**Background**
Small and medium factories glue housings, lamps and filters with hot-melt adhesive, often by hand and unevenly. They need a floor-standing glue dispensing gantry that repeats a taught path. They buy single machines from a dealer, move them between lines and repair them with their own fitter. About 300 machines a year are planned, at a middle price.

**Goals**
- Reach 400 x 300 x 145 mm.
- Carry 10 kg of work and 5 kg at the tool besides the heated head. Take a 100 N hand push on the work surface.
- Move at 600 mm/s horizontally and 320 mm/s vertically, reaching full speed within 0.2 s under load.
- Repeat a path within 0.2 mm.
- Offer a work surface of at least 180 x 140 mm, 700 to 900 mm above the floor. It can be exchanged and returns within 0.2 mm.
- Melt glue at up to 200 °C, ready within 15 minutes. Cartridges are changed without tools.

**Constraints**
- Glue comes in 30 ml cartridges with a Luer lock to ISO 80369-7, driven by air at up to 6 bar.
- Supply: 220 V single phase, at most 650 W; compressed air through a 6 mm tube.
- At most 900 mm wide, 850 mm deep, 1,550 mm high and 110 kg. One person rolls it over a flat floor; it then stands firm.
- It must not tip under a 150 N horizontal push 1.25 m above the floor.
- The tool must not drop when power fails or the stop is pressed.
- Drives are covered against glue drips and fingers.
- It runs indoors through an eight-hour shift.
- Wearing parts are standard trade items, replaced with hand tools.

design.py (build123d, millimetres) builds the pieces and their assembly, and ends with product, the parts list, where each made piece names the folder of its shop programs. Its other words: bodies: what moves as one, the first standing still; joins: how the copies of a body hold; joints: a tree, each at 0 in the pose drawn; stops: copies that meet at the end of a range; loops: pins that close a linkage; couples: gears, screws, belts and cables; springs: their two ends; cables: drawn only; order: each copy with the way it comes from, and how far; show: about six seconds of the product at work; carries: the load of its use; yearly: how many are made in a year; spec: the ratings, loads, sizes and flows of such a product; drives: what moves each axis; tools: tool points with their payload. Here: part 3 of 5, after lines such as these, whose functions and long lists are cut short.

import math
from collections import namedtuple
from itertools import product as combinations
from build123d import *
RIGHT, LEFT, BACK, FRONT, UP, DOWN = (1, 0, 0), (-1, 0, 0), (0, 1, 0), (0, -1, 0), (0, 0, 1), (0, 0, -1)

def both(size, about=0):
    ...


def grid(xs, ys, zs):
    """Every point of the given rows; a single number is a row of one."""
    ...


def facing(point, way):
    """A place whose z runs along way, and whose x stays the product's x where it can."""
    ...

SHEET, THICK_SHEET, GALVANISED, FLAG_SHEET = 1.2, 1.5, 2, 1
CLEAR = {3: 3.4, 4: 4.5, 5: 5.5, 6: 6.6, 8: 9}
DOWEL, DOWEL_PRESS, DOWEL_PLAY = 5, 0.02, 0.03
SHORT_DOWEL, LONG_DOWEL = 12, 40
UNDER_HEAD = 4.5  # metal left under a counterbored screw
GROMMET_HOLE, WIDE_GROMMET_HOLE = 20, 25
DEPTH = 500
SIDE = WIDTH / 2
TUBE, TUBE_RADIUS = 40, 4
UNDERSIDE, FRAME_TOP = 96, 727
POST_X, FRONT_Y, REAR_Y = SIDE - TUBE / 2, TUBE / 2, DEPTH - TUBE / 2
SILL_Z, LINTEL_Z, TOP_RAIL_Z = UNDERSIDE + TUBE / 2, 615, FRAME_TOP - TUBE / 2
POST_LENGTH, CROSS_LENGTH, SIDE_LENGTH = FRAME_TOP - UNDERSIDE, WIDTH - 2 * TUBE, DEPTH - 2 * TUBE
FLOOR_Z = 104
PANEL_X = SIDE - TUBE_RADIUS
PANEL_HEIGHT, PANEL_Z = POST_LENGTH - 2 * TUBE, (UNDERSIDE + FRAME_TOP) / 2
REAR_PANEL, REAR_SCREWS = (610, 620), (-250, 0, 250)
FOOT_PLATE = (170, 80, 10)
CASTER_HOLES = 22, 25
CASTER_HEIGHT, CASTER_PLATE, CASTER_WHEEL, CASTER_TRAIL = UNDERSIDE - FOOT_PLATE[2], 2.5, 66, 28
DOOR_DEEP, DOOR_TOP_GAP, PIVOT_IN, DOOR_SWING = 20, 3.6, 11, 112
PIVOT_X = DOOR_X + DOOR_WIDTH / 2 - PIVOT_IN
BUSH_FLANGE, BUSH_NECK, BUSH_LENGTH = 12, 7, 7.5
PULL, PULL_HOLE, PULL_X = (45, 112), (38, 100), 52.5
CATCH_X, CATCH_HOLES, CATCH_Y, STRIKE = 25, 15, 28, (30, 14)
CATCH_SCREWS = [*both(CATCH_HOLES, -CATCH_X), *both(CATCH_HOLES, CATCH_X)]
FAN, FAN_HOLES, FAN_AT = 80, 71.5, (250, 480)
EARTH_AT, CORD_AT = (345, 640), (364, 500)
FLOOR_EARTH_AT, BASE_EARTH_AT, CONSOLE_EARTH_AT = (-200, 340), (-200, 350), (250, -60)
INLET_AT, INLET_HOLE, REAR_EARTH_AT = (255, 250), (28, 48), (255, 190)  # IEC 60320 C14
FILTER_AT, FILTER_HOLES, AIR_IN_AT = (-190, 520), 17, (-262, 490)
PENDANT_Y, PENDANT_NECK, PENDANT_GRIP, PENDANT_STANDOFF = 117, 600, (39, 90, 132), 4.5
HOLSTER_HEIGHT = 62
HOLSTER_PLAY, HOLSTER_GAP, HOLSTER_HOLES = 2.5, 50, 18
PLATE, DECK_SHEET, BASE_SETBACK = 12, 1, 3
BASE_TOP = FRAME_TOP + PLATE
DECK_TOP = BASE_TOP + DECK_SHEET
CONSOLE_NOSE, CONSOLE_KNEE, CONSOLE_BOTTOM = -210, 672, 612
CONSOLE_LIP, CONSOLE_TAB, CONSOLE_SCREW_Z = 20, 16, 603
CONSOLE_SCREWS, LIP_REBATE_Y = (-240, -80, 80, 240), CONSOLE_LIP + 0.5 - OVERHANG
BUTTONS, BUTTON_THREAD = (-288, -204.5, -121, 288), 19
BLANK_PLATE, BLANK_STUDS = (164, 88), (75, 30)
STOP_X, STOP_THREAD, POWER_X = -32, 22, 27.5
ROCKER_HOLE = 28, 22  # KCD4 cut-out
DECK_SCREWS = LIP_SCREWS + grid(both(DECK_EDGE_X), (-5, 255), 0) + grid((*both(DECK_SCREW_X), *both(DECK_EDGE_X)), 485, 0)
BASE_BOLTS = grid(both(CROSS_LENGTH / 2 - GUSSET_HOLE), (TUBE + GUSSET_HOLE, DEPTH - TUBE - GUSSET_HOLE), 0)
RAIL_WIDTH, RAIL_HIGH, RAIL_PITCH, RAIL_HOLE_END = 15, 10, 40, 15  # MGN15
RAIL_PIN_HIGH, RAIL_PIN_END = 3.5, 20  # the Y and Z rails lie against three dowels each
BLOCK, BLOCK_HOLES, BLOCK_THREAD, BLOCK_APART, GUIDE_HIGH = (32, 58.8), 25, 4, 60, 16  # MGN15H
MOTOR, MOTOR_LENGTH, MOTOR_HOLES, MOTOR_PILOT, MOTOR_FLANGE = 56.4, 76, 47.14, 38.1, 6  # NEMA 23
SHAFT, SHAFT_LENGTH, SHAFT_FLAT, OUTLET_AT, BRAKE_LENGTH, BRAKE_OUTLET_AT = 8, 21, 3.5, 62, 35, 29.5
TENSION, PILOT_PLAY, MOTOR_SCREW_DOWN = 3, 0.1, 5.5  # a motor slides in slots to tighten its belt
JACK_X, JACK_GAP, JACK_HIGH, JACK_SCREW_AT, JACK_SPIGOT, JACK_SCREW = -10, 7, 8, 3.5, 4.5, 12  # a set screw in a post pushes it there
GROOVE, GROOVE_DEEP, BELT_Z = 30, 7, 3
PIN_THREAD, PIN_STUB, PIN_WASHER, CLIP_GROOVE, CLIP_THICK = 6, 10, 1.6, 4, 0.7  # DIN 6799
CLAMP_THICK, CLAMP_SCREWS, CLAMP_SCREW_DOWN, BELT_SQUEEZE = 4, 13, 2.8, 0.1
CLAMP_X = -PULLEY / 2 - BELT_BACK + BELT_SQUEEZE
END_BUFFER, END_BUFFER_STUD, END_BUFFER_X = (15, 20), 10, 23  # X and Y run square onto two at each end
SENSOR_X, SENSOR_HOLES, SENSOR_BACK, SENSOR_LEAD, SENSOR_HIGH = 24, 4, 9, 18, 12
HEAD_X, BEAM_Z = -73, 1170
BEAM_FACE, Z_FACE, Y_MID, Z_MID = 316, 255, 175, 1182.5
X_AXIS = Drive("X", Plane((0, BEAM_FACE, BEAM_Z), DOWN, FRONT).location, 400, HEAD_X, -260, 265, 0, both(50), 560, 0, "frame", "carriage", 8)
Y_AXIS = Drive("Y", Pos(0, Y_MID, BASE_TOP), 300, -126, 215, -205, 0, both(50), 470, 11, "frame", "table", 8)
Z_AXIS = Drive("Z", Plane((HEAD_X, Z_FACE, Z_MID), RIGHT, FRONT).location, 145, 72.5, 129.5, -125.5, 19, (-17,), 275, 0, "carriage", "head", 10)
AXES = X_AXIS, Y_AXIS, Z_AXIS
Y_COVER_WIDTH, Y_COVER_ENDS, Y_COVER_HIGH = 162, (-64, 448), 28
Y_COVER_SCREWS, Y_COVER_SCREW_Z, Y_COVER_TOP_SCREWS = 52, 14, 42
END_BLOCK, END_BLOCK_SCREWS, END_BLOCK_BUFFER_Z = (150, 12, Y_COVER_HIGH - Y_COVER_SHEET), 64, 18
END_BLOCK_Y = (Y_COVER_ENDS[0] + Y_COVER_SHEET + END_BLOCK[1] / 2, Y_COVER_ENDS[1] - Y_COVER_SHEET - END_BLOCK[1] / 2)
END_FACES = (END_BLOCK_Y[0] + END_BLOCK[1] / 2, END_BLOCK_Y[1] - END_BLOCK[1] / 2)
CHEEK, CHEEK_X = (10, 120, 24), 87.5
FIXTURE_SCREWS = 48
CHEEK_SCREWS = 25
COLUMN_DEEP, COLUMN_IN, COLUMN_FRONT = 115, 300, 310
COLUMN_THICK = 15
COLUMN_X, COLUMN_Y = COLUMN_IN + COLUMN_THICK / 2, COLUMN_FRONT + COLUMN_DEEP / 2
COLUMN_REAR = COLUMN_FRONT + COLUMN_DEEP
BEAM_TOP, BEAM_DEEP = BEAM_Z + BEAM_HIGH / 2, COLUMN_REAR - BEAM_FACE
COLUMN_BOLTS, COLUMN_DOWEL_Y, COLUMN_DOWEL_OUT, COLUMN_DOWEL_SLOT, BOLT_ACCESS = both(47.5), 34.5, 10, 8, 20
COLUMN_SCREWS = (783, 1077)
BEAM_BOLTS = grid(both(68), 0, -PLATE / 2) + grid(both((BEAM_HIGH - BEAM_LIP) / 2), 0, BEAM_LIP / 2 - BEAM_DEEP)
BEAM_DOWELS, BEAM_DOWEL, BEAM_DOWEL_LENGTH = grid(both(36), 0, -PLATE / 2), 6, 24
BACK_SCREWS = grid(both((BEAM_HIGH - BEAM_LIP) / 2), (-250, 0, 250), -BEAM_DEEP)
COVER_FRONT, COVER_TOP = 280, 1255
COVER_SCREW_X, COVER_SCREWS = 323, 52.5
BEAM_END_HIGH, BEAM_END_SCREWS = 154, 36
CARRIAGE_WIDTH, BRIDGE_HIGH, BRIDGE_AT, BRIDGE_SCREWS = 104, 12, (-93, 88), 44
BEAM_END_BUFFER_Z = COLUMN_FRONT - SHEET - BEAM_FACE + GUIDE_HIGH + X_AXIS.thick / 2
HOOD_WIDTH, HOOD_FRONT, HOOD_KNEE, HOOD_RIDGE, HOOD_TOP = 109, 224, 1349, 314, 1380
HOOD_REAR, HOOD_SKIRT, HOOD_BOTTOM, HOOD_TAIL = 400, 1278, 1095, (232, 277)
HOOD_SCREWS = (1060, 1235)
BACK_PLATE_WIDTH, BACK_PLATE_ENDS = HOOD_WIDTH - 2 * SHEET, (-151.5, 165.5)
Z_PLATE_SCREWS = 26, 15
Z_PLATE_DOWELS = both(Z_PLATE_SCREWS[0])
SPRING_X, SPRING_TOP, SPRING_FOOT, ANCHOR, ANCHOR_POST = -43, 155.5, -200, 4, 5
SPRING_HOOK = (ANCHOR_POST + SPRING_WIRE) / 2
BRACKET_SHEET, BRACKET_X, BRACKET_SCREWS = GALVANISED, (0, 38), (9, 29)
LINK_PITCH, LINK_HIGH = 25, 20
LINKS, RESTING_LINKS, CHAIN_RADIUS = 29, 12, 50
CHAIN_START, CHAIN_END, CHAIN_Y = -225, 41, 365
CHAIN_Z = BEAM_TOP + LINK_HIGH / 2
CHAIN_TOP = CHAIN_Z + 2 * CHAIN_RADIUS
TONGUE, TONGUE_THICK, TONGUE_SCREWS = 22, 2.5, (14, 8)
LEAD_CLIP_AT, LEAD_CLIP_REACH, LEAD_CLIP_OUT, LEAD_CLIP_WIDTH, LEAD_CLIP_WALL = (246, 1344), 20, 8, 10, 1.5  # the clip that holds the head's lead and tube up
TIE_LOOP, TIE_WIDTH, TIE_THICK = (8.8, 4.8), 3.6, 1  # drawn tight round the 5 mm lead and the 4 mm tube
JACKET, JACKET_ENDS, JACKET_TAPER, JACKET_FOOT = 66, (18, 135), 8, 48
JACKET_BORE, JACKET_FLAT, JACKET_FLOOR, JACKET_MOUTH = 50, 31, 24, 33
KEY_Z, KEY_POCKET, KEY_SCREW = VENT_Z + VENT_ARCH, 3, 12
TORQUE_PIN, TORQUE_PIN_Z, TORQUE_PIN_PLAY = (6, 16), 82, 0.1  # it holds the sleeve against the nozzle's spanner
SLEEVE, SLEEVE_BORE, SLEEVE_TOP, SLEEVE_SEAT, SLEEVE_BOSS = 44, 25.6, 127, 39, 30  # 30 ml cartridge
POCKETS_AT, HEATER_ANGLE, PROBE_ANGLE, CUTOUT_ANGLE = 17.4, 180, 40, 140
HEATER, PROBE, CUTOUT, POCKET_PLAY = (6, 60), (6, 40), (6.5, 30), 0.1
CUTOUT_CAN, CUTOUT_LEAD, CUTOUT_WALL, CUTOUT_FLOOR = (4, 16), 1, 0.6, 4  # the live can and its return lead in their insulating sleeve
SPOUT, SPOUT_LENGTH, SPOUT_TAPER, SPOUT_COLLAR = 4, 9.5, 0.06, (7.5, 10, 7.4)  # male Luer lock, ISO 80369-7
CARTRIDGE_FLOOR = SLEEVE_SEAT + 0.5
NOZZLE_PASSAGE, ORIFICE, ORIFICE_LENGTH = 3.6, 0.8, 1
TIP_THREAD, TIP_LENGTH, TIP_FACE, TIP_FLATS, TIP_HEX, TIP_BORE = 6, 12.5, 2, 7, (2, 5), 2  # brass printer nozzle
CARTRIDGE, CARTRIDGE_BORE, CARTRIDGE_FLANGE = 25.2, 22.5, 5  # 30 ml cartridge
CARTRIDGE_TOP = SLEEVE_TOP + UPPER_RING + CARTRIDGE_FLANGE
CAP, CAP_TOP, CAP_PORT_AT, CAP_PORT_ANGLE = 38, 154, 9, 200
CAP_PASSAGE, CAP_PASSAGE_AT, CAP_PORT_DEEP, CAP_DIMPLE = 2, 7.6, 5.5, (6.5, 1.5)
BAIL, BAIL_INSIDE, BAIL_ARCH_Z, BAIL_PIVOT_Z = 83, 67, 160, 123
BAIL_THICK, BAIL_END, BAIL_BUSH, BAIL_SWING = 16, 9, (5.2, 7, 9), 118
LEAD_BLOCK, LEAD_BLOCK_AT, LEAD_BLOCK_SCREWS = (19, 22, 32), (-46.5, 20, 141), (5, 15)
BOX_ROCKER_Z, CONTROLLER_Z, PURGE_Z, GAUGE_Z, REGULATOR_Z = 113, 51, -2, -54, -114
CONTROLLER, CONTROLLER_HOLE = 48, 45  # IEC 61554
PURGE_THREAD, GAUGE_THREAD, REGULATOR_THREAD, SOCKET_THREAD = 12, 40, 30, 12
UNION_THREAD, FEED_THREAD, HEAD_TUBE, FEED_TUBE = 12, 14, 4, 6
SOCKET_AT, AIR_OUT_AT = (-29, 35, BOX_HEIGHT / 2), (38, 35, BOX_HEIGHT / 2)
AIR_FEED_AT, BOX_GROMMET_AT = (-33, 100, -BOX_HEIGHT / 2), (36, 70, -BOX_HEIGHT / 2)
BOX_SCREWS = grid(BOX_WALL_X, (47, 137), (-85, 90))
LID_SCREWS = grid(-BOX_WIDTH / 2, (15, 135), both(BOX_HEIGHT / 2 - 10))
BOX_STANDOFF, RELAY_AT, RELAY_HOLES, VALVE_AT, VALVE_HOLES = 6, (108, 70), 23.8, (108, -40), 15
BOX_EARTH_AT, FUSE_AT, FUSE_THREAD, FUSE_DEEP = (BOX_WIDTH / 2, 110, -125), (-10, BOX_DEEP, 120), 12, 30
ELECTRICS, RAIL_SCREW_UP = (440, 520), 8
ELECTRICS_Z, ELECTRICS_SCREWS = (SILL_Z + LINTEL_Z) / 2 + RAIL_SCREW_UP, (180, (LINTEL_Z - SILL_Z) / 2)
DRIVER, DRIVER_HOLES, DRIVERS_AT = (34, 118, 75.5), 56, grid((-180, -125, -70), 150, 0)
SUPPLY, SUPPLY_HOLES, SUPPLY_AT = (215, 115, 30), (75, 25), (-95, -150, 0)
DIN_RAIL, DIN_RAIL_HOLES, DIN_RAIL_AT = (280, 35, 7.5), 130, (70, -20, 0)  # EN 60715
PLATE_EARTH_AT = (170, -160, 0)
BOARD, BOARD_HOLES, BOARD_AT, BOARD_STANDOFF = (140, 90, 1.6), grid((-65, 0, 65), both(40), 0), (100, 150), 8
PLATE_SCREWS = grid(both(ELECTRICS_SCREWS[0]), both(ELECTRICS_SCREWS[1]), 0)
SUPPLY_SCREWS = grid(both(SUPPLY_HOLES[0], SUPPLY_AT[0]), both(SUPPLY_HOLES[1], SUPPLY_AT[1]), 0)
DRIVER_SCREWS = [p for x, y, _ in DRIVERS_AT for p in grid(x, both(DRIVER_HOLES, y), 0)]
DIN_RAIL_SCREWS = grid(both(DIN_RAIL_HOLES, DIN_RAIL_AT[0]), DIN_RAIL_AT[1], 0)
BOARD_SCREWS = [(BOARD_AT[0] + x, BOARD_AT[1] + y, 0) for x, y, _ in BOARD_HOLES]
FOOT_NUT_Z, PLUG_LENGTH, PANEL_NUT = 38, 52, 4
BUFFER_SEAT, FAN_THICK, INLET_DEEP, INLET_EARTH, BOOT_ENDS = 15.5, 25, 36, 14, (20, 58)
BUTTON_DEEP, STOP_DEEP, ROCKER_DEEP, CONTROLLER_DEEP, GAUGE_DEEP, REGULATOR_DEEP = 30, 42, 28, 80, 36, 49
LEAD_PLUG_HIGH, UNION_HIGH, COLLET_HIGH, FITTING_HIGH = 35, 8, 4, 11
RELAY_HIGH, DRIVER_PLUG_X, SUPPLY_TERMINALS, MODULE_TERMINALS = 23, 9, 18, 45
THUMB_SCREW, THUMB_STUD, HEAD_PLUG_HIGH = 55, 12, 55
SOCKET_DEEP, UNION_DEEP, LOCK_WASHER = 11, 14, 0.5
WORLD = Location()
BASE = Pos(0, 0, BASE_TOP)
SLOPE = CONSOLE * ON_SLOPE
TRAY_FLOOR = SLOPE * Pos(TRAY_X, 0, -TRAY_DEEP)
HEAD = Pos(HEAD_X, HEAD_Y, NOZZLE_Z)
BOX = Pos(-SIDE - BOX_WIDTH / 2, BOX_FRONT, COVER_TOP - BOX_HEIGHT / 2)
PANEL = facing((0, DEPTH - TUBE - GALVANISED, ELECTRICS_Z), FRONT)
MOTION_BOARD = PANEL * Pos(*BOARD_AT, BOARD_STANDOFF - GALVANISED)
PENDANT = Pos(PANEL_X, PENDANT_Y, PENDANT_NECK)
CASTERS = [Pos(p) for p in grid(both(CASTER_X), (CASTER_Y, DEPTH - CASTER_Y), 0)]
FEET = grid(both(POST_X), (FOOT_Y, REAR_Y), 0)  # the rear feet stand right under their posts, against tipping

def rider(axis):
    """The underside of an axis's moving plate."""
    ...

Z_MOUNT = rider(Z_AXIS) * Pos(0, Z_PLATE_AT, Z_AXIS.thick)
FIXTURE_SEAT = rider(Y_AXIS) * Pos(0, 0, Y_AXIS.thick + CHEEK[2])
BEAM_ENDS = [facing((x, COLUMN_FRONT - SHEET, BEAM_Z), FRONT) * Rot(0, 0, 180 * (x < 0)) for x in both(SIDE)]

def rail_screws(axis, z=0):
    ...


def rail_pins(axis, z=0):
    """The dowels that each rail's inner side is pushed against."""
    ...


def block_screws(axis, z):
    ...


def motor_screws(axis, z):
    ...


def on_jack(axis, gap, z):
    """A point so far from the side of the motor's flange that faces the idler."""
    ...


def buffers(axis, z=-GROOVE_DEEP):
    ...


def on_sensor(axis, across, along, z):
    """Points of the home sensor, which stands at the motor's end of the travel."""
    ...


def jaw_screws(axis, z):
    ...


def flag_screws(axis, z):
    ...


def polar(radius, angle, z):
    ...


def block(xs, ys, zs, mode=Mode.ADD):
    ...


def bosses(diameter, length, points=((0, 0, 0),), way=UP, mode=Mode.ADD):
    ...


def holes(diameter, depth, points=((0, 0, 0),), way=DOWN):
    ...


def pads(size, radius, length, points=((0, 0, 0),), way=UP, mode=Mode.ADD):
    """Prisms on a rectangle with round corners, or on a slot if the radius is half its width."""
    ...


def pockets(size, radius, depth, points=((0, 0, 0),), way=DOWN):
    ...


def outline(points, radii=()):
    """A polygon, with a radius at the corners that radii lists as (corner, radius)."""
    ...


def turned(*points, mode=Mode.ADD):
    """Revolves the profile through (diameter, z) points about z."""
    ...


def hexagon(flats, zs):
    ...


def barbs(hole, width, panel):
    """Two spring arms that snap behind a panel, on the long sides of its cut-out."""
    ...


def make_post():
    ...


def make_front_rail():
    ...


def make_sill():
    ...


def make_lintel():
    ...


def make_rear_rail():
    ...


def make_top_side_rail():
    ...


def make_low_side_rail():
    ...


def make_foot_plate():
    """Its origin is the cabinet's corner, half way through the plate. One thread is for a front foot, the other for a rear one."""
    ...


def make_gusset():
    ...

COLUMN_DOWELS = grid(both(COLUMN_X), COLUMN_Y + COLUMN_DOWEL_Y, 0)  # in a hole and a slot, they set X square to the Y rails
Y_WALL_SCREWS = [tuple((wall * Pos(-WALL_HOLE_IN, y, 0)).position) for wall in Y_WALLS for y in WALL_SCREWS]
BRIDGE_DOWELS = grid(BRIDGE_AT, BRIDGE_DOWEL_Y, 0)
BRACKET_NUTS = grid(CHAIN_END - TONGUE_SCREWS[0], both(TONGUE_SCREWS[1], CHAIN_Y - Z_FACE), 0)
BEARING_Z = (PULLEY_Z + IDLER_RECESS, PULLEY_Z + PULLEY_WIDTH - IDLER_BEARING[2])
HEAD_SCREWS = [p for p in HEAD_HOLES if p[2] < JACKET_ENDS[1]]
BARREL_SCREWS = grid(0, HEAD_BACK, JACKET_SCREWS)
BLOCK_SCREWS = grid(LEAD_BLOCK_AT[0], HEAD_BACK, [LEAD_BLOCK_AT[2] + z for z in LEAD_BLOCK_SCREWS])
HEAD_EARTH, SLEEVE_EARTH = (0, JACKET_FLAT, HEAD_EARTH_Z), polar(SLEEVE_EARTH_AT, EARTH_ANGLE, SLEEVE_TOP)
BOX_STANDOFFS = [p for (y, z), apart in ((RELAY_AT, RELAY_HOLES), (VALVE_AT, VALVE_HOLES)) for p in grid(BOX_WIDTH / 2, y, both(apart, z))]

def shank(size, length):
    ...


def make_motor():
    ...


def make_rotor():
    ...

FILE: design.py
def make_door_pull():
    """The fingers go behind a lip on its +x side; a bowed band crosses each end."""
    (wide, long), band, lip = PULL, 10, 12
    with BuildPart() as pull:
        pads(PULL, 2, 2)
        pads([s - 0.2 for s in PULL_HOLE], 1, 17, way=DOWN)
        mouth = (PULL_HOLE[0] - 4, long - 2 * band)
        pockets(mouth, 2, 15.5)
        pockets((mouth[0] - lip, mouth[1]), 2, 2, [(-lip / 2, 0, 2)])
        for y in both((long - band) / 2):
            with BuildSketch(Plane.XZ.offset(y)):
                with BuildLine():
                    bow = ThreePointArc((2 - wide / 2, 2), (0, 4.5), (wide / 2 - 2, 2))
                    Line(bow @ 1, bow @ 0)
                make_face()
            extrude(amount=band / 2, both=True)
        barbs(PULL_HOLE[0], 12, SHEET)
    return pull.part


def make_door_catch():
    with BuildPart() as catch:
        pads((42, 16), 1, 2, way=DOWN)
        block(both(10), (DOOR_DEEP - CATCH_Y, 8), (-15, 0))
        holes(CLEAR[4], 2, grid(both(CATCH_HOLES), 0, 0))
    return catch.part


def make_grommet(size=(GROMMET_HOLE, GROMMET_HOLE), radius=GROMMET_HOLE / 2, wall=SHEET):
    """Round or oval; the wall lies below z = 0."""
    with BuildPart() as grommet:
        for grow, z, length, mode in ((2, 0, 1.2, Mode.ADD), (0, -wall, wall, Mode.ADD), (2, -wall - 1.2, 1.2, Mode.ADD), (-2, -wall - 2, wall + 4, Mode.SUBTRACT)):
            if size[0] == size[1]:
                bosses(size[0] + 2 * grow, length, [(0, 0, z)], mode=mode)
            else:
                pads([s + 2 * grow for s in size], radius + grow, length, [(0, 0, z)], mode=mode)
    return grommet.part


def make_cord_grip():
    with BuildPart() as grip:
        turned((5, -7), (GROMMET_HOLE + 1.5, -7), (GROMMET_HOLE + 3, -SHEET), (GROMMET_HOLE, -SHEET), (GROMMET_HOLE, 0), (GROMMET_HOLE + 4, 0), (GROMMET_HOLE + 4, 1.5), (10, 3), (5, 3))
    return grip.part


def make_pendant():
    thick, wide, long = PENDANT_GRIP
    with BuildPart() as pendant:
        pads((39, 144), 3, 122, [(24.5, 0, 0)])
        pads((thick, wide), 3, HOLSTER_HEIGHT + 2, [(PENDANT_STANDOFF + thick / 2, 0, 0)], DOWN)
        pads((thick - 4, wide), 3, long, [(PENDANT_STANDOFF + thick / 2 - 2, 0, 0)], DOWN)
        face, step = PENDANT_STANDOFF + thick, -HOLSTER_HEIGHT - 2
        extrude(Plane.XZ * outline([(face, step), (face - 4, step), (face - 4, step - 7)]), wide / 2 - 3, both=True)
        for way in (-1, 1):  # the grip's end tapers, and finds the holster
            extrude(Plane.YZ * outline([(way * wide / 2, 12 - long), (way * wide / 2, -long), (way * (wide / 2 - 7), -long)]), face, RIGHT, mode=Mode.SUBTRACT)
        for z in range(-HOLSTER_HEIGHT - 16, -long, -11):
            for y in both(wide / 2):
                block((4, thick), both(1.5, y), both(1.2, z), Mode.SUBTRACT)
        pockets((104, 60), 2, 1, [(44, 0, 82)], LEFT)
        pads((16, 10), 2, 0.8, grid(44, range(-44, 45, 22), (12, 26, 40)), RIGHT)  # keys
    return pendant.part


def make_pendant_screen():
    with BuildPart() as screen:
        pads((104, 60), 2, 1, [(44, 0, 82)], LEFT)
    return screen.part


def make_pendant_plug():
    with BuildPart() as plug:
        turned((0, 0), (18, 0), (18, -26), (12, -PLUG_LENGTH), (0, -PLUG_LENGTH))
    return plug.part


def make_fan_frame():
    with BuildPart() as frame:
        pads((FAN, FAN), 4, FAN_THICK)
        holes(FAN - 4, FAN_THICK - 2, way=UP)
        holes(CLEAR[4], FAN_THICK, grid(both(FAN_HOLES / 2), both(FAN_HOLES / 2), 0), UP)
        holes(9, FAN_THICK, [polar(radius, 360 * k / n, 0) for radius, n in ((21.5, 13), (32, 19)) for k in range(n)], UP)
    return frame.part


def make_fan_impeller():
    with BuildPart() as impeller:
        bosses(32, FAN_THICK - 4, [(0, 0, 2)])
        with PolarLocations(25, 7), Locations((0, 0, 12)):
            Box(22, 1.2, 20, rotation=(45, 0, 0))
    return impeller.part


def make_mains_inlet():
    with BuildPart() as inlet:
        pads((33, 54), 2, 2)
        pads([s - 0.2 for s in INLET_HOLE], 1, INLET_DEEP, way=DOWN)
        pockets((20, 24), 2, 16, [(0, 8, 2)])
        pads((2, 4), 0, 13, [(-4, 1, -14), (-4, 15, -14), (3, 8, -14)])
        barbs(INLET_HOLE[0], 8, SHEET)
    return inlet.part


def make_inlet_boot():
    """It is stretched 5% over the inlet's back, and covers the live tabs."""
    near, far = BOOT_ENDS
    inside = [s - 1.6 for s in INLET_HOLE]
    with BuildPart() as boot:
        pads([s + 6 for s in inside], 3, far - near, [(0, 0, -near)], DOWN)
        pockets(inside, 0.5, far - near - 3, [(0, 0, -near)])
        for diameter, y in ((6.4, 0), (3, INLET_EARTH)):
            holes(diameter, far, [(0, y, 0)])
    return boot.part


def make_air_filter():
    with BuildPart() as air_filter:
        block(both(FILTER_HOLES + 6), (-7, 12), (0, 2))
        block(both(20), (12, 48), (0, 40))
        bosses(32, 68, [(0, 48, 20)], BACK)
        bosses(13, 52, [(-26, 30, 20)], RIGHT)
        holes(FEED_TUBE, 52, [(-26, 30, 20)], RIGHT)
        holes(CLEAR[4], 2, grid(both(FILTER_HOLES), 0, 2))
    return air_filter.part


# ---------------------------------------------------------------- bought pieces: panel parts, on a panel whose face is z = 0


def make_button_body(thread):
    with BuildPart() as body:
        turned((0, -BUTTON_DEEP), (thread - 2, -BUTTON_DEEP), (thread - 2, -12), (thread, -12), (thread, 0), (thread + 3, 0), (thread + 3, 1), (thread, 2), (thread - 3.8, 2), (thread - 3.8, -4), (0, -4))
    return body.part


def make_button_cap(thread):
    with BuildPart() as cap:
        turned((0, -4), (thread - 4, -4), (thread - 4, 1.4), (thread - 5.5, 2.2), (0, 2.2))
    return cap.part


def make_stop_body():
    with BuildPart() as body:
        turned((0, -STOP_DEEP), (21, -STOP_DEEP), (21, -10), (STOP_THREAD, -10), (STOP_THREAD, 0), (29, 0), (29, 5), (16.1, 5), (16.1, -4), (0, -4))
    return body.part


def make_stop_mushroom():
    with BuildPart() as mushroom:
        turned((0, -4), (16, -4), (16, 13), (30, 15), (30, 23), (26, 26), (14, 28), (0, 28))
    return mushroom.part


def make_rocker_frame():
    with BuildPart() as frame:
        pads((31, 25), 1, 2.5)
        pads([s - 0.2 for s in ROCKER_HOLE], 0, ROCKER_DEEP, way=DOWN)
        pockets((21.2, 18.2), 0, 6, [(0, 0, 2.5)])
        barbs(ROCKER_HOLE[0], 8, SHEET)
    return frame.part


def make_rocker():
    with BuildPart() as rocker:
        extrude(Plane.XZ * outline([(-10.5, -3.5), (10.5, -3.5), (10.5, 3), (0, 4), (-10.5, 8)]), 9, both=True)
    return rocker.part


def make_temperature_controller():
    with BuildPart() as controller:
        pads((CONTROLLER, CONTROLLER), 1.5, 7)
        pads((CONTROLLER_HOLE - 0.2,) * 2, 0, CONTROLLER_DEEP, way=DOWN)
        pockets((36, 28), 1, 0.6, [(-2.5, 6, 7)])
        holes(2.5, 0.6, grid(19, (-5, 2, 9, 16), 7))  # its lamps
        pockets((41, 9), 1, 1, [(0, -16, 7)])
        barbs(CONTROLLER_HOLE, 10, SHEET)
    return controller.part


def make_controller_keys():
    with BuildPart() as keys:
        pads((41, 9), 1, 0.6, [(0, -16, 6)])
        pads((7.5, 6), 1.5, 2, grid((-15, -5, 5, 15), -16, 6))
    return keys.part


def make_gauge_case():
    with BuildPart() as case:
        turned((0, -GAUGE_DEEP), (10, -GAUGE_DEEP), (10, -26), (39, -26), (39, -10), (GAUGE_THREAD, -10), (GAUGE_THREAD, 0), (47, 0), (47, 5), (45, 7), (41, 7), (41, 2), (1.5, 2), (1.5, 4), (0, 4))
    return case.part


def make_gauge_dial():
    with BuildPart() as dial:
        bosses(40.8, 1, [(0, 0, 2)])
        holes(3, 1, [(0, 0, 3)])
        with PolarLocations(16.5, 11, -45, 270, endpoint=True), Locations((0, 0, 3)):
            Box(4, 0.8, 0.6, mode=Mode.SUBTRACT)
    return dial.part


def make_gauge_needle():
    with BuildPart() as needle:
        extrude(Pos(0, 0, 3.2) * outline([(-9, -1.2), (17, -0.3), (17, 0.3), (-9, 1.2)]), 0.4)
        bosses(4, 1.2, [(0, 0, 3.2)])
        holes(1.5, 1, [(0, 0, 4)])
    return needle.part


def make_gauge_glass():
    with BuildPart() as glass:
        bosses(41, 1.5, [(0, 0, 5)])
    return glass.part


def make_regulator():
    with BuildPart() as regulator:
        pads((40, 40), 4, REGULATOR_DEEP - SHEET, [(0, 0, -SHEET)], DOWN)
        bosses(REGULATOR_THREAD, 8 + SHEET, [(0, 0, -SHEET)])
    return regulator.part


def make_regulator_knob():
    with BuildPart() as knob:
        turned((0, 8), (29, 8), (29, 25), (26, 27), (20, 27), (20, 26), (0, 26))
        holes(2, 16, [polar(14.8, 20 * k, 27) for k in range(18)])
    return knob.part


def make_lead_socket():
    with BuildPart() as lead_socket:
        turned((0, -SOCKET_DEEP), (SOCKET_THREAD, -SOCKET_DEEP), (SOCKET_THREAD, 0), (15, 0), (15, 2), (0, 2))
    return lead_socket.part


def make_lead_plug():
    with BuildPart() as plug:
        turned((0, 2), (15, 2), (15, 10), (11.5, 10), (11.5, LEAD_PLUG_HIGH - 1), (9, LEAD_PLUG_HIGH), (0, LEAD_PLUG_HIGH))
    return plug.part


def make_fuse_holder():
    with BuildPart() as holder:
        turned((0, -FUSE_DEEP), (10, -FUSE_DEEP), (10, -10), (FUSE_THREAD, -10), (FUSE_THREAD, 0), (15, 0), (15, 3), (11, 3), (11, 10), (0, 10))
    return holder.part


def make_air_union(thread, tube, flats):
    with BuildPart() as union:
        hexagon(flats, (0, UNION_HIGH))
        bosses(thread, UNION_DEEP, way=DOWN)
        holes(tube, UNION_HIGH + UNION_DEEP, [(0, 0, UNION_HIGH)])
    return union.part


def make_collet(tube):
    with BuildPart() as collet:
        turned((tube, 0), (tube + 4, 0), (tube + 4, 2), (tube + 6, 2), (tube + 6, COLLET_HIGH), (tube, COLLET_HIGH))
    return collet.part




def make_solid_state_relay():
    with BuildPart() as relay:
        pads((45, 58), 2, 3)
        pads((45, 38), 2, RELAY_HIGH)
        holes(CLEAR[4], 3, grid(0, both(RELAY_HOLES), 3))
    return relay.part


def make_air_valve():
    with BuildPart() as valve:
        pads((30, 40), 2, 3)
        pads((40, 21), 2, RELAY_HIGH)
        holes(CLEAR[4], 3, grid(0, both(VALVE_HOLES), 3))
    return valve.part


def make_stepper_driver():
    wide, long, high = DRIVER
    with BuildPart() as driver:
        pads((wide, long + 4), 2, 3)
        block(both(wide / 2), both(long / 2 - 8), (0, high - 10))
        for x in (-13, -8, -3):
            block(both(1.5, x), both(long / 2 - 8), (40, high), Mode.SUBTRACT)
        for ys in ((-42, 2), (14, 44)):
            block(both(6, DRIVER_PLUG_X), ys, (0, high))
        holes(CLEAR[4], 3, grid(0, both(DRIVER_HOLES), 3))
    return driver.part


def make_power_supply():
    long, wide, high = SUPPLY
    with BuildPart() as supply:
        pads((long, wide), 1, high)
        block((long / 2 - 16, long / 2), both(wide / 2 - 2), (SUPPLY_TERMINALS, high), Mode.SUBTRACT)
        pockets((3, 44), 0, 1, grid(range(-80, -30, 7), 0, high))
        holes(4, 5, grid(both(SUPPLY_HOLES[0]), both(SUPPLY_HOLES[1]), 0), UP)
    return supply.part


def make_din_rail():
    long, wide, high = DIN_RAIL
    with BuildPart() as rail:
        block(both(long / 2), both(13.5), (0, high))
        block(both(long / 2), both(wide / 2), (high - 1, high))
        block(both(long / 2), both(12.5), (1, high), Mode.SUBTRACT)
        holes(CLEAR[4], 1, grid(both(DIN_RAIL_HOLES), 0, 1))
    return rail.part

def make_rail_module(wide, nose):
    """A breaker, contactor or row of terminals that clips on the 35 mm rail."""
    _, rail, high = DIN_RAIL
    with BuildPart() as module:
        block(both(wide / 2), both(40), (3, MODULE_TERMINALS))
        block(both(wide / 2), both(18), (3, nose))
        block(both(wide / 2), both(rail / 2), (high - 1, high), Mode.SUBTRACT)
        block(both(wide / 2), both(rail / 2 - 2), (0, high), Mode.SUBTRACT)
    return module.part


# ---------------------------------------------------------------- bought pieces: head


def make_cartridge():
    """The thread inside its Luer collar is left out"""
    flange, floor = CARTRIDGE_TOP - CARTRIDGE_FLANGE, CARTRIDGE_FLOOR
    inside, collar, skirt = SPOUT_COLLAR
    with BuildPart() as cartridge:
        pads((31, 42), 15.5, CARTRIDGE_FLANGE, [(0, 0, flange)])
        turned((0, floor - SPOUT_LENGTH), (SPOUT, floor - SPOUT_LENGTH), (SPOUT + SPOUT_TAPER * SPOUT_LENGTH, floor), (inside, floor), (inside, floor - skirt), (collar, floor - skirt),
               (collar, floor), (CARTRIDGE, floor + 4), (CARTRIDGE, flange), (0, flange))
        turned((0, 0), (2, 0), (2, floor + 1.5), (CARTRIDGE_BORE, floor + 5.5), (CARTRIDGE_BORE, CARTRIDGE_TOP), (0, CARTRIDGE_TOP), mode=Mode.SUBTRACT)
    return cartridge.part


CAN_X = (CUTOUT_CAN[0] - CUTOUT[0]) / 2 + CUTOUT_WALL


def make_cut_out_sleeve():
    """Closed at its lower end; the can's lower lead comes back up beside it. z = 0 is the open end."""
    diameter, length = CUTOUT
    with BuildPart() as sleeve:
        bosses(diameter, length, way=DOWN)
        holes(CUTOUT_CAN[0], length - CUTOUT_FLOOR, [(CAN_X, 0, 0)])
        holes(CUTOUT_LEAD, length - CUTOUT_FLOOR, [((diameter - CUTOUT_LEAD) / 2 - CUTOUT_WALL, 0, 0)])
    return sleeve.part


def make_cartridge_piston():
    with BuildPart() as piston:
        turned((0, 106), (CARTRIDGE_BORE, 111), (CARTRIDGE_BORE, 124), (CARTRIDGE_BORE - 2, 124), (CARTRIDGE_BORE - 2, 112), (0, 107.5))
    return piston.part


def make_cap_fitting():
    with BuildPart() as fitting:
        turned((CAP_PASSAGE, -4), (5, -4), (5, 0), (8, 0), (10, 3), (10, FITTING_HIGH), (CAP_PASSAGE, FITTING_HIGH))
    return fitting.part


def make_thumb_screw():
    with BuildPart() as screw:
        turned(*shank(6, THUMB_SCREW), (6, THUMB_STUD), (0, THUMB_STUD))
    return screw.part


def make_thumb_knob():
    """It covers the screw's upper end."""
    with BuildPart() as knob:
        turned((0, 0), (19, 0), (21, 10), (31, 10), (31, 17), (29, 18), (0, 18))
        holes(4, 8, [polar(16.3, 30 * k, 18) for k in range(12)])
        holes(6 - DOWEL_PRESS, THUMB_STUD, way=UP)
    return knob.part


def make_nozzle_tip():
    with BuildPart() as tip:
        turned((0, 0), (TIP_FACE, 0), (TIP_THREAD, TIP_HEX[0]), (TIP_THREAD, TIP_LENGTH - 0.5), (TIP_THREAD - 1, TIP_LENGTH), (0, TIP_LENGTH))
        hexagon(TIP_FLATS, TIP_HEX)
        holes(ORIFICE, TIP_LENGTH, way=UP)
        holes(TIP_BORE, TIP_LENGTH - ORIFICE_LENGTH, [(0, 0, TIP_LENGTH)])
    return tip.part


def make_head_socket():
    with BuildPart() as head_socket:
        turned(*shank(8, 6), (8, 0), (18, 0), (18, 20), (15, 24), (0, 24))
        holes(7, 9, [(1.5, 0, 9)], RIGHT)
    return head_socket.part


def make_head_plug():
    with BuildPart() as plug:
        turned((0, 24), (17, 24), (17, 35), (13, 37), (0, 37))
    return plug.part


def make_head_plug_boot():
    with BuildPart() as boot:
        turned((0, 37), (14, 37), (14, 46), (9, HEAD_PLUG_HIGH), (0, HEAD_PLUG_HIGH))
    return boot.part


def make_cable_tie():
    strap = [size + 2 * TIE_THICK for size in TIE_LOOP]
    with BuildPart() as tie:
        pads(strap, strap[1] / 2, TIE_WIDTH, [(0, 0, -TIE_WIDTH / 2)])
        block((TIE_LOOP[0] / 2, TIE_LOOP[0] / 2 + 4), both(2), both(2.5))
        pockets(TIE_LOOP, TIE_LOOP[1] / 2, 2 * TIE_WIDTH, [(0, 0, TIE_WIDTH)])
    return tie.part


def make_lead_clip():
    """Its origin is under its screw. Its loop squeezes lead and tube together."""
    half, loop = LEAD_CLIP_WIDTH / 2, [(-LEAD_CLIP_WIDTH / 2, -LEAD_CLIP_REACH, LEAD_CLIP_OUT)]
    with BuildPart() as clip:
        block(both(half), (-LEAD_CLIP_REACH, half), (0, 2 * LEAD_CLIP_WALL))
        bosses(TIE_LOOP[0] + 2 * LEAD_CLIP_WALL, LEAD_CLIP_WIDTH, loop, RIGHT)
        holes(TIE_LOOP[0], LEAD_CLIP_WIDTH, loop, RIGHT)
        holes(CLEAR[3], 2 * LEAD_CLIP_WALL, way=UP)
    return clip.part


# ---------------------------------------------------------------- the drag chain's lie


def settled(excess, value):
    """Takes the excess off the value until none is left."""
    while abs(step := excess(value)) > 1e-7:
        value -= step
    return value


def pins_round(bend):
    """The chain's pins (x, z) when its half circle stands at x = bend."""
    def track(run):
        turn = min(max(run - bend, 0) / CHAIN_RADIUS, math.pi)
        back = max(run - bend - math.pi * CHAIN_RADIUS, 0)
        return min(run, bend) + CHAIN_RADIUS * math.sin(turn) - back, CHAIN_Z + CHAIN_RADIUS * (1 - math.cos(turn))

    runs = [CHAIN_START]
    for _ in range(LINKS):
        runs.append(settled(lambda run: math.dist(track(run), track(runs[-1])) - LINK_PITCH, runs[-1] + LINK_PITCH))
    return [track(run) for run in runs]


def chain_lie(moved):
    """Each link's first pin and its slope, with the carriage moved so far."""
    pins = pins_round(settled(lambda bend: (pins_round(bend)[-1][0] - HEAD_X - CHAIN_END - moved) / 2, SIDE / 2))
    return [((a[0], CHAIN_Y, a[1]), abs(math.degrees(math.atan2(b[1] - a[1], b[0] - a[0])))) for a, b in zip(pins, pins[1:])]


def chain_bends(moved):
    slopes = [slope for _, slope in chain_lie(moved)]
    return {k + 1: slopes[k] - slopes[k - 1] for k in range(RESTING_LINKS, LINKS)}


def link_body(number):
    return f"link {number}" if number > RESTING_LINKS else "frame"


CHAIN, CHAIN_BENDS = chain_lie(0), chain_bends(0)
CHAIN_HEAD = (HEAD_X + CHAIN_END, CHAIN_Y, CHAIN_TOP)

# ---------------------------------------------------------------- fasteners: job -> piece, body, seats, and the sheet that it is pressed into

Fixing = namedtuple("Fixing", "piece body seats pressed_into", defaults=[None])


def seats(frame, points, way=UP):
    return [frame * facing(p, way) for p in points]


def on_both_sides(frame, points, way):
    """Seats on the right as given, and their twins on the left."""
    return seats(frame, [(-x, y, z) for x, y, z in points], (-way[0], *way[1:])) + seats(frame, points, way)


LEFT_PANEL, RIGHT_PANEL = facing((-PANEL_X, 0, 0), RIGHT), facing((PANEL_X, 0, 0), RIGHT)
REAR = facing((0, DEPTH + SHEET, 0), FRONT)
FAN_SCREWS = grid(both(FAN_HOLES / 2, FAN_AT[0]), both(FAN_HOLES / 2, FAN_AT[1]), 0)
HOLSTER_SCREWS = grid(both(HOLSTER_HOLES, PENDANT_Y), PENDANT_NECK - HOLSTER_HEIGHT / 2, 0)
FILTER_SCREWS = grid(both(FILTER_HOLES, FILTER_AT[0]), FILTER_AT[1], 0)
BLANK_SCREWS = grid(both(BLANK_STUDS[0]), both(BLANK_STUDS[1]), 0)
LINTEL_UNDER, SILL_TOP = LINTEL_Z - TUBE / 2, SILL_Z + TUBE / 2
BOX_FACE = BOX * facing((0, 0, 0), FRONT)
BOX_PORTS = seats(BOX, [SOCKET_AT, AIR_OUT_AT]) + seats(BOX, [AIR_FEED_AT], DOWN)
FUSE = BOX * facing(FUSE_AT, BACK)
BEHIND_SHEET = facing((0, 0, -SHEET), DOWN)
COLUMN_FACES = (COLUMN_FRONT - SHEET, FRONT), (COLUMN_REAR + SHEET, BACK)
BRACKET = Pos(HEAD_X, Z_FACE, Z_MID + BACK_PLATE_ENDS[1])
HOOD_LEFT = HEAD_X - HOOD_WIDTH / 2
LEAD_CLIP = facing((HOOD_LEFT, *LEAD_CLIP_AT), LEFT)

FIXINGS = {
    "casters": Fixing("Cap screw M6x12", "frame", [s for c in CASTERS for s in seats(c, grid(both(CASTER_HOLES[0]), both(CASTER_HOLES[1]), CASTER_HEIGHT - CASTER_PLATE), DOWN)]),
    "foot jam nuts": Fixing("Nut M14", "frame", seats(Pos(0, 0, FOOT_NUT_Z), FEET)),
    "foot lock nuts": Fixing("Nut M14", "frame", seats(Pos(0, 0, CASTER_HEIGHT - 12.8), FEET)),
    "fan": Fixing("Button screw M4x35", "frame", seats(LEFT_PANEL, FAN_SCREWS, DOWN)),
    "fan nuts": Fixing("Lock nut M4", "frame", seats(LEFT_PANEL * Pos(0, 0, SHEET + FAN_THICK), FAN_SCREWS)),
    "holster nuts": Fixing("Clinch nut M4", "frame", seats(RIGHT_PANEL * Pos(0, 0, -SHEET), HOLSTER_SCREWS, DOWN), "Pendant panel-1"),
    "holster": Fixing("Button screw M4x6", "frame", seats(RIGHT_PANEL * Pos(0, 0, THICK_SHEET), HOLSTER_SCREWS)),
    "catches": Fixing("Button screw M4x10", "frame", seats(WORLD, grid(CATCH_SCREWS, CATCH_Y, LINTEL_UNDER - 2), DOWN)),
    "lower pivots": Fixing("Cap screw M4x16", "frame", seats(WORLD, grid(both(PIVOT_X), PIVOT_IN, SILL_TOP + BUSH_LENGTH))),
    "upper pivots": Fixing("Cap screw M4x16", "frame", seats(WORLD, grid(both(PIVOT_X), PIVOT_IN, LINTEL_UNDER - BUSH_LENGTH), DOWN)),
    "filter nuts": Fixing("Clinch nut M4", "frame", seats(REAR * Pos(0, 0, SHEET), FILTER_SCREWS), "Rear panel-1"),
    "filter": Fixing("Button screw M4x6", "frame", seats(REAR * Pos(0, 0, -2), FILTER_SCREWS, DOWN)),
    "rear panel": Fixing("Button screw M4x10", "frame", seats(REAR, grid(REAR_SCREWS, (SILL_Z, LINTEL_Z, TOP_RAIL_Z), 0), DOWN)),
    "board standoffs": Fixing("Standoff M3x8", "frame", seats(PANEL * Pos(0, 0, -GALVANISED), BOARD_SCREWS), "Electrics plate-1"),
    "board": Fixing("Button screw M3x6", "frame", seats(MOTION_BOARD * Pos(0, 0, BOARD[2]), BOARD_HOLES)),
    "plate nuts": Fixing("Clinch nut M4", "frame", seats(PANEL * Pos(0, 0, -GALVANISED), DRIVER_SCREWS + DIN_RAIL_SCREWS, DOWN), "Electrics plate-1"),
    "drivers": Fixing("Cap screw M4x8", "frame", seats(PANEL * Pos(0, 0, 3), DRIVER_SCREWS)),
    "supply": Fixing("Button screw M4x5", "frame", seats(PANEL * Pos(0, 0, -GALVANISED), SUPPLY_SCREWS, DOWN)),  # the supply's case takes 3 mm at most
    "mounting rail": Fixing("Button screw M4x6", "frame", seats(PANEL * Pos(0, 0, 1), DIN_RAIL_SCREWS)),
    "electrics plate": Fixing("Button screw M4x10", "frame", seats(PANEL, PLATE_SCREWS)),
    "columns": Fixing("Cap screw M8x20", "frame", seats(WORLD, grid(both(COLUMN_X), [COLUMN_Y + y for y in COLUMN_BOLTS], BASE_TOP - 3.5), DOWN)),
    "column dowels": Fixing("Dowel 6x24", "frame", seats(BASE * Pos(0, 0, BEAM_DOWEL_LENGTH - COLUMN_DOWEL_OUT), COLUMN_DOWELS, DOWN)),
    "base": Fixing("Cap screw M8x12", "frame", seats(Pos(0, 0, FRAME_TOP + 3.5), BASE_BOLTS)),
    "blank studs": Fixing("Stud M3x8", "frame", seats(SLOPE, BLANK_SCREWS, DOWN), "Console-1"),
    "blank nuts": Fixing("Nut M3", "frame", seats(SLOPE * Pos(0, 0, -2 * THICK_SHEET), BLANK_SCREWS, DOWN)),
    "button nuts": Fixing("Panel nut M19", "frame", seats(SLOPE, grid(BUTTONS, 0, -THICK_SHEET), DOWN)),
    "stop nut": Fixing("Panel nut M22", "frame", seats(TRAY_FLOOR, [(STOP_X, 0, -SHEET)], DOWN)),
    "console": Fixing("Button screw M4x10", "frame", seats(WORLD, grid(CONSOLE_SCREWS, -THICK_SHEET, CONSOLE_SCREW_Z), FRONT)),
    "deck": Fixing("Button screw M3x8", "frame", seats(Pos(0, 0, DECK_TOP), DECK_SCREWS)),
    "Y end blocks": Fixing("Cap screw M5x25", "frame", seats(BASE, grid(both(END_BLOCK_SCREWS), END_BLOCK_Y, 16))),
    "Y end buffers": Fixing("End buffer", "frame", [s for y, way in zip(END_FACES, (BACK, FRONT)) for s in seats(BASE, grid(both(END_BUFFER_X), y, END_BLOCK_BUFFER_Z), way)]),
    "Y side walls": Fixing("Button screw M3x8", "frame", seats(BASE * Pos(0, 0, SHEET), Y_WALL_SCREWS)),
    "Y cover": Fixing("Button screw M4x10", "frame", seats(BASE, grid(both(Y_COVER_SCREWS), Y_COVER_ENDS[0], Y_COVER_SCREW_Z), FRONT)
                      + seats(BASE, grid(both(Y_COVER_TOP_SCREWS), END_BLOCK_Y[1], Y_COVER_HIGH))),
    "cheeks": Fixing("Cap screw M4x25", "table", seats(rider(Y_AXIS), grid(both(CHEEK_X), both(CHEEK_SCREWS), Y_AXIS.thick + 18))),
    "fixture dowels": Fixing("Dowel 5x40", "table", seats(rider(Y_AXIS), grid(both(CHEEK_X), 0, 0)), "Saddle-1"),
    "fixture": Fixing("Cap screw M5x12", "table", seats(FIXTURE_SEAT, grid(both(CHEEK_X), both(FIXTURE_SCREWS), UNDER_HEAD))),
    "beam dowels": Fixing("Dowel 6x24", "frame", [s for way in (-1, 1) for s in seats(X_AXIS.frame * Pos(0, way * (COLUMN_IN - BEAM_DOWEL_LENGTH / 2), 0), BEAM_DOWELS, (0, way, 0))], "Beam-1"),
    "beam": Fixing("Cap screw M6x25", "frame", [s for way in (-1, 1) for s in seats(X_AXIS.frame * Pos(0, way * (COLUMN_IN + COLUMN_THICK), 0), BEAM_BOLTS, (0, way, 0))]),
    "box nuts": Fixing("Clinch nut M4", "frame", seats(BOX * Pos(2 * SHEET, 0, 0), BOX_SCREWS, RIGHT), "Left column cover-1"),
    "column covers": Fixing("Button screw M4x8", "frame", [s for y, way in COLUMN_FACES for s in seats(WORLD, grid(both(COLUMN_X), y, COLUMN_SCREWS), way)]),
    "beam ends": Fixing("Cap screw M5x25", "frame", seats(WORLD, grid(both(COLUMN_X), COLUMN_FRONT - SHEET - 16, both(BEAM_END_SCREWS, BEAM_Z)), FRONT)),
    "X end buffers": Fixing("End buffer", "frame", [s for end in BEAM_ENDS for s in seats(end, grid(COLUMN_IN - SIDE, both(END_BUFFER_X), BEAM_END_BUFFER_Z), LEFT)]),
    "beam cover": Fixing("Button screw M4x8", "frame", seats(WORLD, grid(both(COVER_SCREW_X), COVER_FRONT, both(COVER_SCREWS, BEAM_Z)), FRONT)),
    "beam back": Fixing("Button screw M4x8", "frame", seats(X_AXIS.frame * Pos(0, 0, -SHEET), BACK_SCREWS, DOWN)),
    "bridge dowels": Fixing("Dowel 5x40", "carriage", seats(rider(X_AXIS), BRIDGE_DOWELS), "X carriage-1"),
    "Z buffers": Fixing("Cap screw M5x20", "carriage", seats(Z_AXIS.frame, buffers(Z_AXIS, BUFFER_SEAT - GROOVE_DEEP))),
    "Z unit": Fixing("Cap screw M5x40", "carriage", seats(rider(X_AXIS), grid(BRIDGE_AT, both(BRIDGE_SCREWS), 0), DOWN)),
    "upper anchor": Fixing("Spring anchor", "carriage", seats(Z_AXIS.frame, [(SPRING_X, SPRING_TOP, 0)])),
    "lower anchor": Fixing("Spring anchor", "head", seats(rider(Z_AXIS), [(SPRING_X, SPRING_FOOT, 0)], DOWN)),
    "chain bracket": Fixing("Cap screw M4x8", "carriage", seats(BRACKET, grid(BRACKET_SCREWS, PLATE / 2, BRACKET_SHEET))),
    "chain foot": Fixing("Button screw M4x10", "frame", seats(WORLD, grid(CHAIN_START - TONGUE_SCREWS[0], both(TONGUE_SCREWS[1], CHAIN_Y), BEAM_TOP + TONGUE_THICK))),
    "bracket nuts": Fixing("Clinch nut M4", "carriage", seats(BRACKET, BRACKET_NUTS, DOWN), "Chain bracket-1"),
    "chain head": Fixing("Button screw M4x8", "carriage", seats(Pos(CHAIN_HEAD), grid(-TONGUE_SCREWS[0], both(TONGUE_SCREWS[1]), TONGUE_THICK - LINK_HIGH / 2))),
    "hood": Fixing("Button screw M3x6", "carriage", on_both_sides(Pos(HEAD_X, 0, 0), grid(HOOD_WIDTH / 2, Z_FACE + PLATE / 2, HOOD_SCREWS), RIGHT)),
    "clip nut": Fixing("Clinch nut M3", "carriage", [LEAD_CLIP * BEHIND_SHEET], "Z left side-1"),
    "lead clip": Fixing("Button screw M3x6", "carriage", [LEAD_CLIP * Pos(0, 0, 2 * LEAD_CLIP_WALL)]),
    "Z plate dowels": Fixing("Dowel 5x12", "head", seats(Z_MOUNT, grid(Z_PLATE_DOWELS, 0, -SHORT_DOWEL / 2)), "Z slide-1"),
    "Z plate": Fixing("Cap screw M5x12", "head", seats(Z_MOUNT, grid(both(Z_PLATE_SCREWS[0]), both(Z_PLATE_SCREWS[1]), UNDER_HEAD))),
    "sleeve": Fixing("Set screw M4x12", "head", seats(HEAD, [(0, (KEY_POCKET - SLEEVE) / 2 - KEY_SCREW, KEY_Z)], FRONT)),  # its tip places the sleeve
    "torque pin": Fixing("Torque pin", "head", seats(HEAD, [(0, JACKET_FLAT - TORQUE_PIN[1], TORQUE_PIN_Z)], BACK)),  # the head plate shuts it in
    "bail": Fixing("Button screw M5x16", "head", on_both_sides(HEAD, [(JACKET / 2 + BAIL_BUSH[2], 0, BAIL_PIVOT_Z)], RIGHT)),
    "barrel": Fixing("Countersunk screw M4x16", "head", seats(HEAD, BARREL_SCREWS + BLOCK_SCREWS, BACK)),
    "head": Fixing("Cap screw M5x20", "head", seats(HEAD, HEAD_SCREWS, FRONT)),
    "lid nuts": Fixing("Clinch nut M3", "frame", seats(BOX * Pos(2 * SHEET, 0, 0), LID_SCREWS, RIGHT), "Side box-1"),
    "box standoffs": Fixing("Standoff M4x6", "frame", seats(BOX, BOX_STANDOFFS, LEFT), "Side box-1"),
    "relay and valve": Fixing("Cap screw M4x8", "frame", seats(BOX * Pos(-BOX_STANDOFF - 3, 0, 0), BOX_STANDOFFS, LEFT)),
    "port nuts": Fixing("Thin nut M12x1", "frame", [p * BEHIND_SHEET for p in (*BOX_PORTS[:2], BOX_FACE * Pos(0, PURGE_Z, 0), FUSE)]),
    "feed nut": Fixing("Thin nut M14x1", "frame", [BOX_PORTS[2] * BEHIND_SHEET]),
    "gauge nut": Fixing("Panel nut M40", "frame", [BOX_FACE * Pos(0, GAUGE_Z, 0) * BEHIND_SHEET]),
    "regulator nut": Fixing("Panel nut M30", "frame", [BOX_FACE * Pos(0, REGULATOR_Z, 0)]),
    "side box": Fixing("Button screw M4x6", "frame", seats(BOX, BOX_SCREWS, LEFT)),
    "lid": Fixing("Button screw M3x6", "frame", seats(BOX, LID_SCREWS, LEFT)),
}
EARTHS = {"Electrics plate-1": (PANEL * Pos(PLATE_EARTH_AT), GALVANISED), "Side box-1": (BOX * Pos(-SHEET, 0, 0) * facing(BOX_EARTH_AT, LEFT), SHEET),
          "Rear panel-1": (REAR * Pos(*REAR_EARTH_AT, SHEET), SHEET), "Floor-1": (Pos(*FLOOR_EARTH_AT, FLOOR_Z + SHEET), SHEET),
          "Console-1": (Pos(*CONSOLE_EARTH_AT, CONSOLE_BOTTOM + THICK_SHEET), THICK_SHEET)}
for panel, (face, thick) in EARTHS.items():
    FIXINGS |= {f"{panel} stud": Fixing("Earth stud M4x12", "frame", [face * Pos(0, 0, -thick)], panel), f"{panel} washer": Fixing("Toothed lock washer M4", "frame", [face]),
                f"{panel} nut": Fixing("Nut M4", "frame", [face * Pos(0, 0, LOCK_WASHER)])}
EARTH_SCREWS = {"base earth": (4, "frame", facing((*BASE_EARTH_AT, FRAME_TOP), DOWN)), "head earth": (3, "head", HEAD * facing(HEAD_EARTH, FRONT)), "sleeve earth": (3, "head", HEAD * Pos(SLEEVE_EARTH))}
for job, (size, body, face) in EARTH_SCREWS.items():
    FIXINGS |= {f"{job} washer": Fixing(f"Toothed lock washer M{size}", body, [face]), job: Fixing(f"Earth screw M{size}x6", body, [face * Pos(0, 0, LOCK_WASHER)])}
RIVETED = {
    "Sill-1": seats(WORLD, grid(both(PIVOT_X), PIVOT_IN, SILL_TOP)),
    "Lintel-1": seats(WORLD, grid(both(PIVOT_X), PIVOT_IN, LINTEL_UNDER) + grid(CATCH_SCREWS, CATCH_Y, LINTEL_UNDER), DOWN) + seats(WORLD, grid(CONSOLE_SCREWS, 0, CONSOLE_SCREW_Z), FRONT),
    **{f"Rear rail-{k}": seats(WORLD, grid(REAR_SCREWS, DEPTH, z), BACK) + seats(WORLD, grid(both(ELECTRICS_SCREWS[0]), DEPTH - TUBE, z + RAIL_SCREW_UP), FRONT) * (z < TOP_RAIL_Z)
       for k, z in enumerate((SILL_Z, LINTEL_Z, TOP_RAIL_Z), 1)},
}
FIXINGS |= {f"{tube} nuts": Fixing("Rivet nut M4", "frame", places) for tube, places in RIVETED.items()}
# Screws that clamp less than their own diameter stretch too little to stay tight, so their sizes are bought with a nylon locking patch on the thread,
# which is dry, harms no plastic and can be undone. The earth screws stay bare, on their toothed washers: they must conduct, and one runs at 200 C.
PATCHED = [f"Cap screw {size}" for size in ("M4x8", "M4x10", "M5x12", "M6x12", "M8x12", "M8x20")] + [f"Button screw {size}" for size in ("M3x6", "M3x8", "M4x5", "M4x6", "M4x8", "M4x10")]
# Set screws, door and bail pivots, and the other screws of the drives and the moving bodies go in with medium threadlocker.
for drive in AXES:
    FIXINGS |= {f"{drive.name} {job}": fixing for job, fixing in {
        "rails": Fixing("Cap screw M3x12", drive.carrier, seats(drive.frame, rail_screws(drive, RAIL_HIGH - 4.5))),
        "motor": Fixing("Cap screw M5x12", drive.carrier, seats(drive.frame, motor_screws(drive, -MOTOR_SCREW_DOWN))),
        "tension": Fixing("Set screw M4x12", drive.carrier, seats(drive.frame, [on_jack(drive, JACK_SCREW, -PLATE - JACK_SCREW_AT)], FRONT if drive.motor > 0 else BACK)),
        "pin washer": Fixing("Washer M6", drive.carrier, seats(drive.frame, [(drive.belt, drive.idler, -PLATE)], DOWN)),
        "pin nut": Fixing("Lock nut M6", drive.carrier, seats(drive.frame, [(drive.belt, drive.idler, -PLATE - PIN_WASHER)], DOWN)),
        "pulley": Fixing("Set screw M4x4", f"{drive.name} rotor", seats(drive.frame, [(drive.belt + SHAFT_FLAT + 4, drive.motor, BELT_Z)], RIGHT)
                         + seats(drive.frame, [(drive.belt, drive.motor + SHAFT / 2 + 4, BELT_Z)], BACK)),
        "sensor": Fixing("Cap screw M3x8", drive.carrier, seats(drive.frame, on_sensor(drive, both(SENSOR_HOLES), -SENSOR_BACK, 3))),
        "clamp": Fixing("Cap screw M3x12", drive.body, seats(rider(drive), grid(drive.belt + CLAMP_X - CLAMP_THICK, both(CLAMP_SCREWS), -CLAMP_SCREW_DOWN), LEFT)),
        "flag": Fixing("Button screw M3x6", drive.body, seats(rider(drive), flag_screws(drive, -FLAG_SHEET), DOWN)),
        "blocks": Fixing("Cap screw M3x8", drive.body, seats(rider(drive), block_screws(drive, UNDER_HEAD))),
        "jaw": Fixing("Cap screw M4x10", drive.body, seats(rider(drive), jaw_screws(drive, 3.5))),
    }.items()}
for drive, plate in ((Y_AXIS, "Base plate-1"), (Z_AXIS, "Z back plate-1")):
    FIXINGS[f"{drive.name} rail pins"] = Fixing("Dowel 5x12", drive.carrier, seats(drive.frame, rail_pins(drive, RAIL_PIN_HIGH - SHORT_DOWEL)), plate)


def fitted(piece, shape):
    """All copies of one fastener."""
    return [seat * shape for fixing in FIXINGS.values() if fixing.piece == piece for seat in fixing.seats]


def copies(piece, *numbers):
    return [f"{piece}-{k}" for k in numbers]


def fasteners(job):
    """The names of the copies that do one job."""
    piece, jobs = FIXINGS[job].piece, list(FIXINGS)
    before = sum(len(FIXINGS[earlier].seats) for earlier in jobs[:jobs.index(job)] if FIXINGS[earlier].piece == piece)
    return copies(piece, *range(before + 1, before + len(FIXINGS[job].seats) + 1))


def each(shape, places):
    return [place * shape for place in places]


def at_motor(axis, z=-PLATE):
    return axis.frame * Pos(axis.belt, axis.motor, z)


def at_outlet(axis, down=OUTLET_AT):
    return at_motor(axis) * facing((-MOTOR / 2, 0, -down), LEFT)


def at_idler(axis, z):
    return axis.frame * Pos(axis.belt, axis.idler, z)


def at_belt(axis):
    return axis.frame * Pos(axis.belt, (axis.motor + axis.idler) / 2, BELT_Z)


def at_rails(axis):
    return seats(axis.frame, grid(axis.rails, axis.rail_mid, 0))


CORNERS = grid(both(POST_X), (FRONT_Y, REAR_Y), PANEL_Z)
PIVOTS = seats(WORLD, grid(both(PIVOT_X), PIVOT_IN, SILL_TOP)) + seats(WORLD, grid(both(PIVOT_X), PIVOT_IN, LINTEL_UNDER), DOWN)
ROCKERS = [TRAY_FLOOR * Pos(POWER_X, 0, 0), BOX_FACE * Pos(0, BOX_ROCKER_Z, 0)]
BEARINGS = [at_idler(axis, z) for axis in AXES for z in BEARING_Z]
HOOD_SIDES = [facing((HEAD_X + x, HOOD_FRONT, HOOD_BOTTOM), RIGHT) for x in (-HOOD_WIDTH / 2, BACK_PLATE_WIDTH / 2)]
GROMMETS = [LEFT_PANEL * facing((*EARTH_AT, 0), DOWN), REAR * facing((*AIR_IN_AT, 0), DOWN), BOX * facing(BOX_GROMMET_AT, DOWN)]
INLET = REAR * facing((*INLET_AT, 0), DOWN)
BRAKE_OUTLET = at_outlet(Z_AXIS, MOTOR_LENGTH + BRAKE_OUTLET_AT)
CUT_OUT = HEAD * Pos(polar(POCKETS_AT, CUTOUT_ANGLE, SLEEVE_TOP))
HEAD_SOCKET = HEAD * Pos(LEAD_BLOCK_AT) * Pos(0, 0, LEAD_BLOCK[2])
CAP_FITTING = HEAD * Pos(polar(CAP_PORT_AT, CAP_PORT_ANGLE, CAP_TOP))
PENDANT_PLUG = PENDANT * Pos(26, 0, -PENDANT_GRIP[2])
GAUGE = BOX_FACE * Pos(0, GAUGE_Z, 0)
SPRING_ENDS = [(SPRING_X, y, GUIDE_HIGH / 2) for y in (Z_AXIS.pose + SPRING_FOOT - SPRING_HOOK, SPRING_TOP + SPRING_HOOK)]
CRIMP_AT = (-31, 17, 234)
TIES = [Plane(point, across, along).location for point, across, along in (
    ((-333, 336, 1333), (-1, 3, 0), (3, 1, 1)), ((-290, 350, 1330), (-1, 5, 0), (5, 1, -5)), ((-267, 356, 1284), BACK, (2, 0, -3)),
    ((HEAD_X - 30, 60, 1296), (3, 0, 1), (1, -1.5, -3)), ((HEAD_X - 15, 62, 1226), RIGHT, (0, 3, -4)))]

if __name__ == "__main__":
    motor, rotor = make_motor(), make_rotor()

    assembly = Compound(children=[
        *each(make_post(), [Pos(p) * Rot(0, 90, 0) for p in CORNERS]),  # Post
        Pos(0, FRONT_Y, TOP_RAIL_Z) * make_front_rail(),  # Front rail-1
        Pos(0, FRONT_Y, SILL_Z) * make_sill(),  # Sill-1
        Pos(0, FRONT_Y, LINTEL_Z) * make_lintel(),  # Lintel-1
        *each(make_rear_rail(), [Pos(0, REAR_Y, z) for z in (SILL_Z, LINTEL_Z, TOP_RAIL_Z)]),  # Rear rail
        *each(make_top_side_rail(), [Pos(x, DEPTH / 2, TOP_RAIL_Z) * Rot(0, 0, 90) for x in both(POST_X)]),  # Top side rail
        *each(make_low_side_rail(), [Pos(x, DEPTH / 2, SILL_Z) * Rot(0, 0, 90) for x in both(POST_X)]),  # Low side rail
        *each(make_foot_plate(), [Pos(x, y, UNDERSIDE - FOOT_PLATE[2] / 2) * Rot(180 * (y > 0), 180 * (x > 0), 0) for x, y, _ in grid(both(SIDE), (0, DEPTH), 0)]),  # Foot plate
        *each(make_gusset(), [Pos(p) * Rot(0, 0, turn) for p, turn in zip(grid(both(CROSS_LENGTH / 2), (TUBE, DEPTH - TUBE), FRAME_TOP), (0, 270, 90, 180))]),  # Gusset
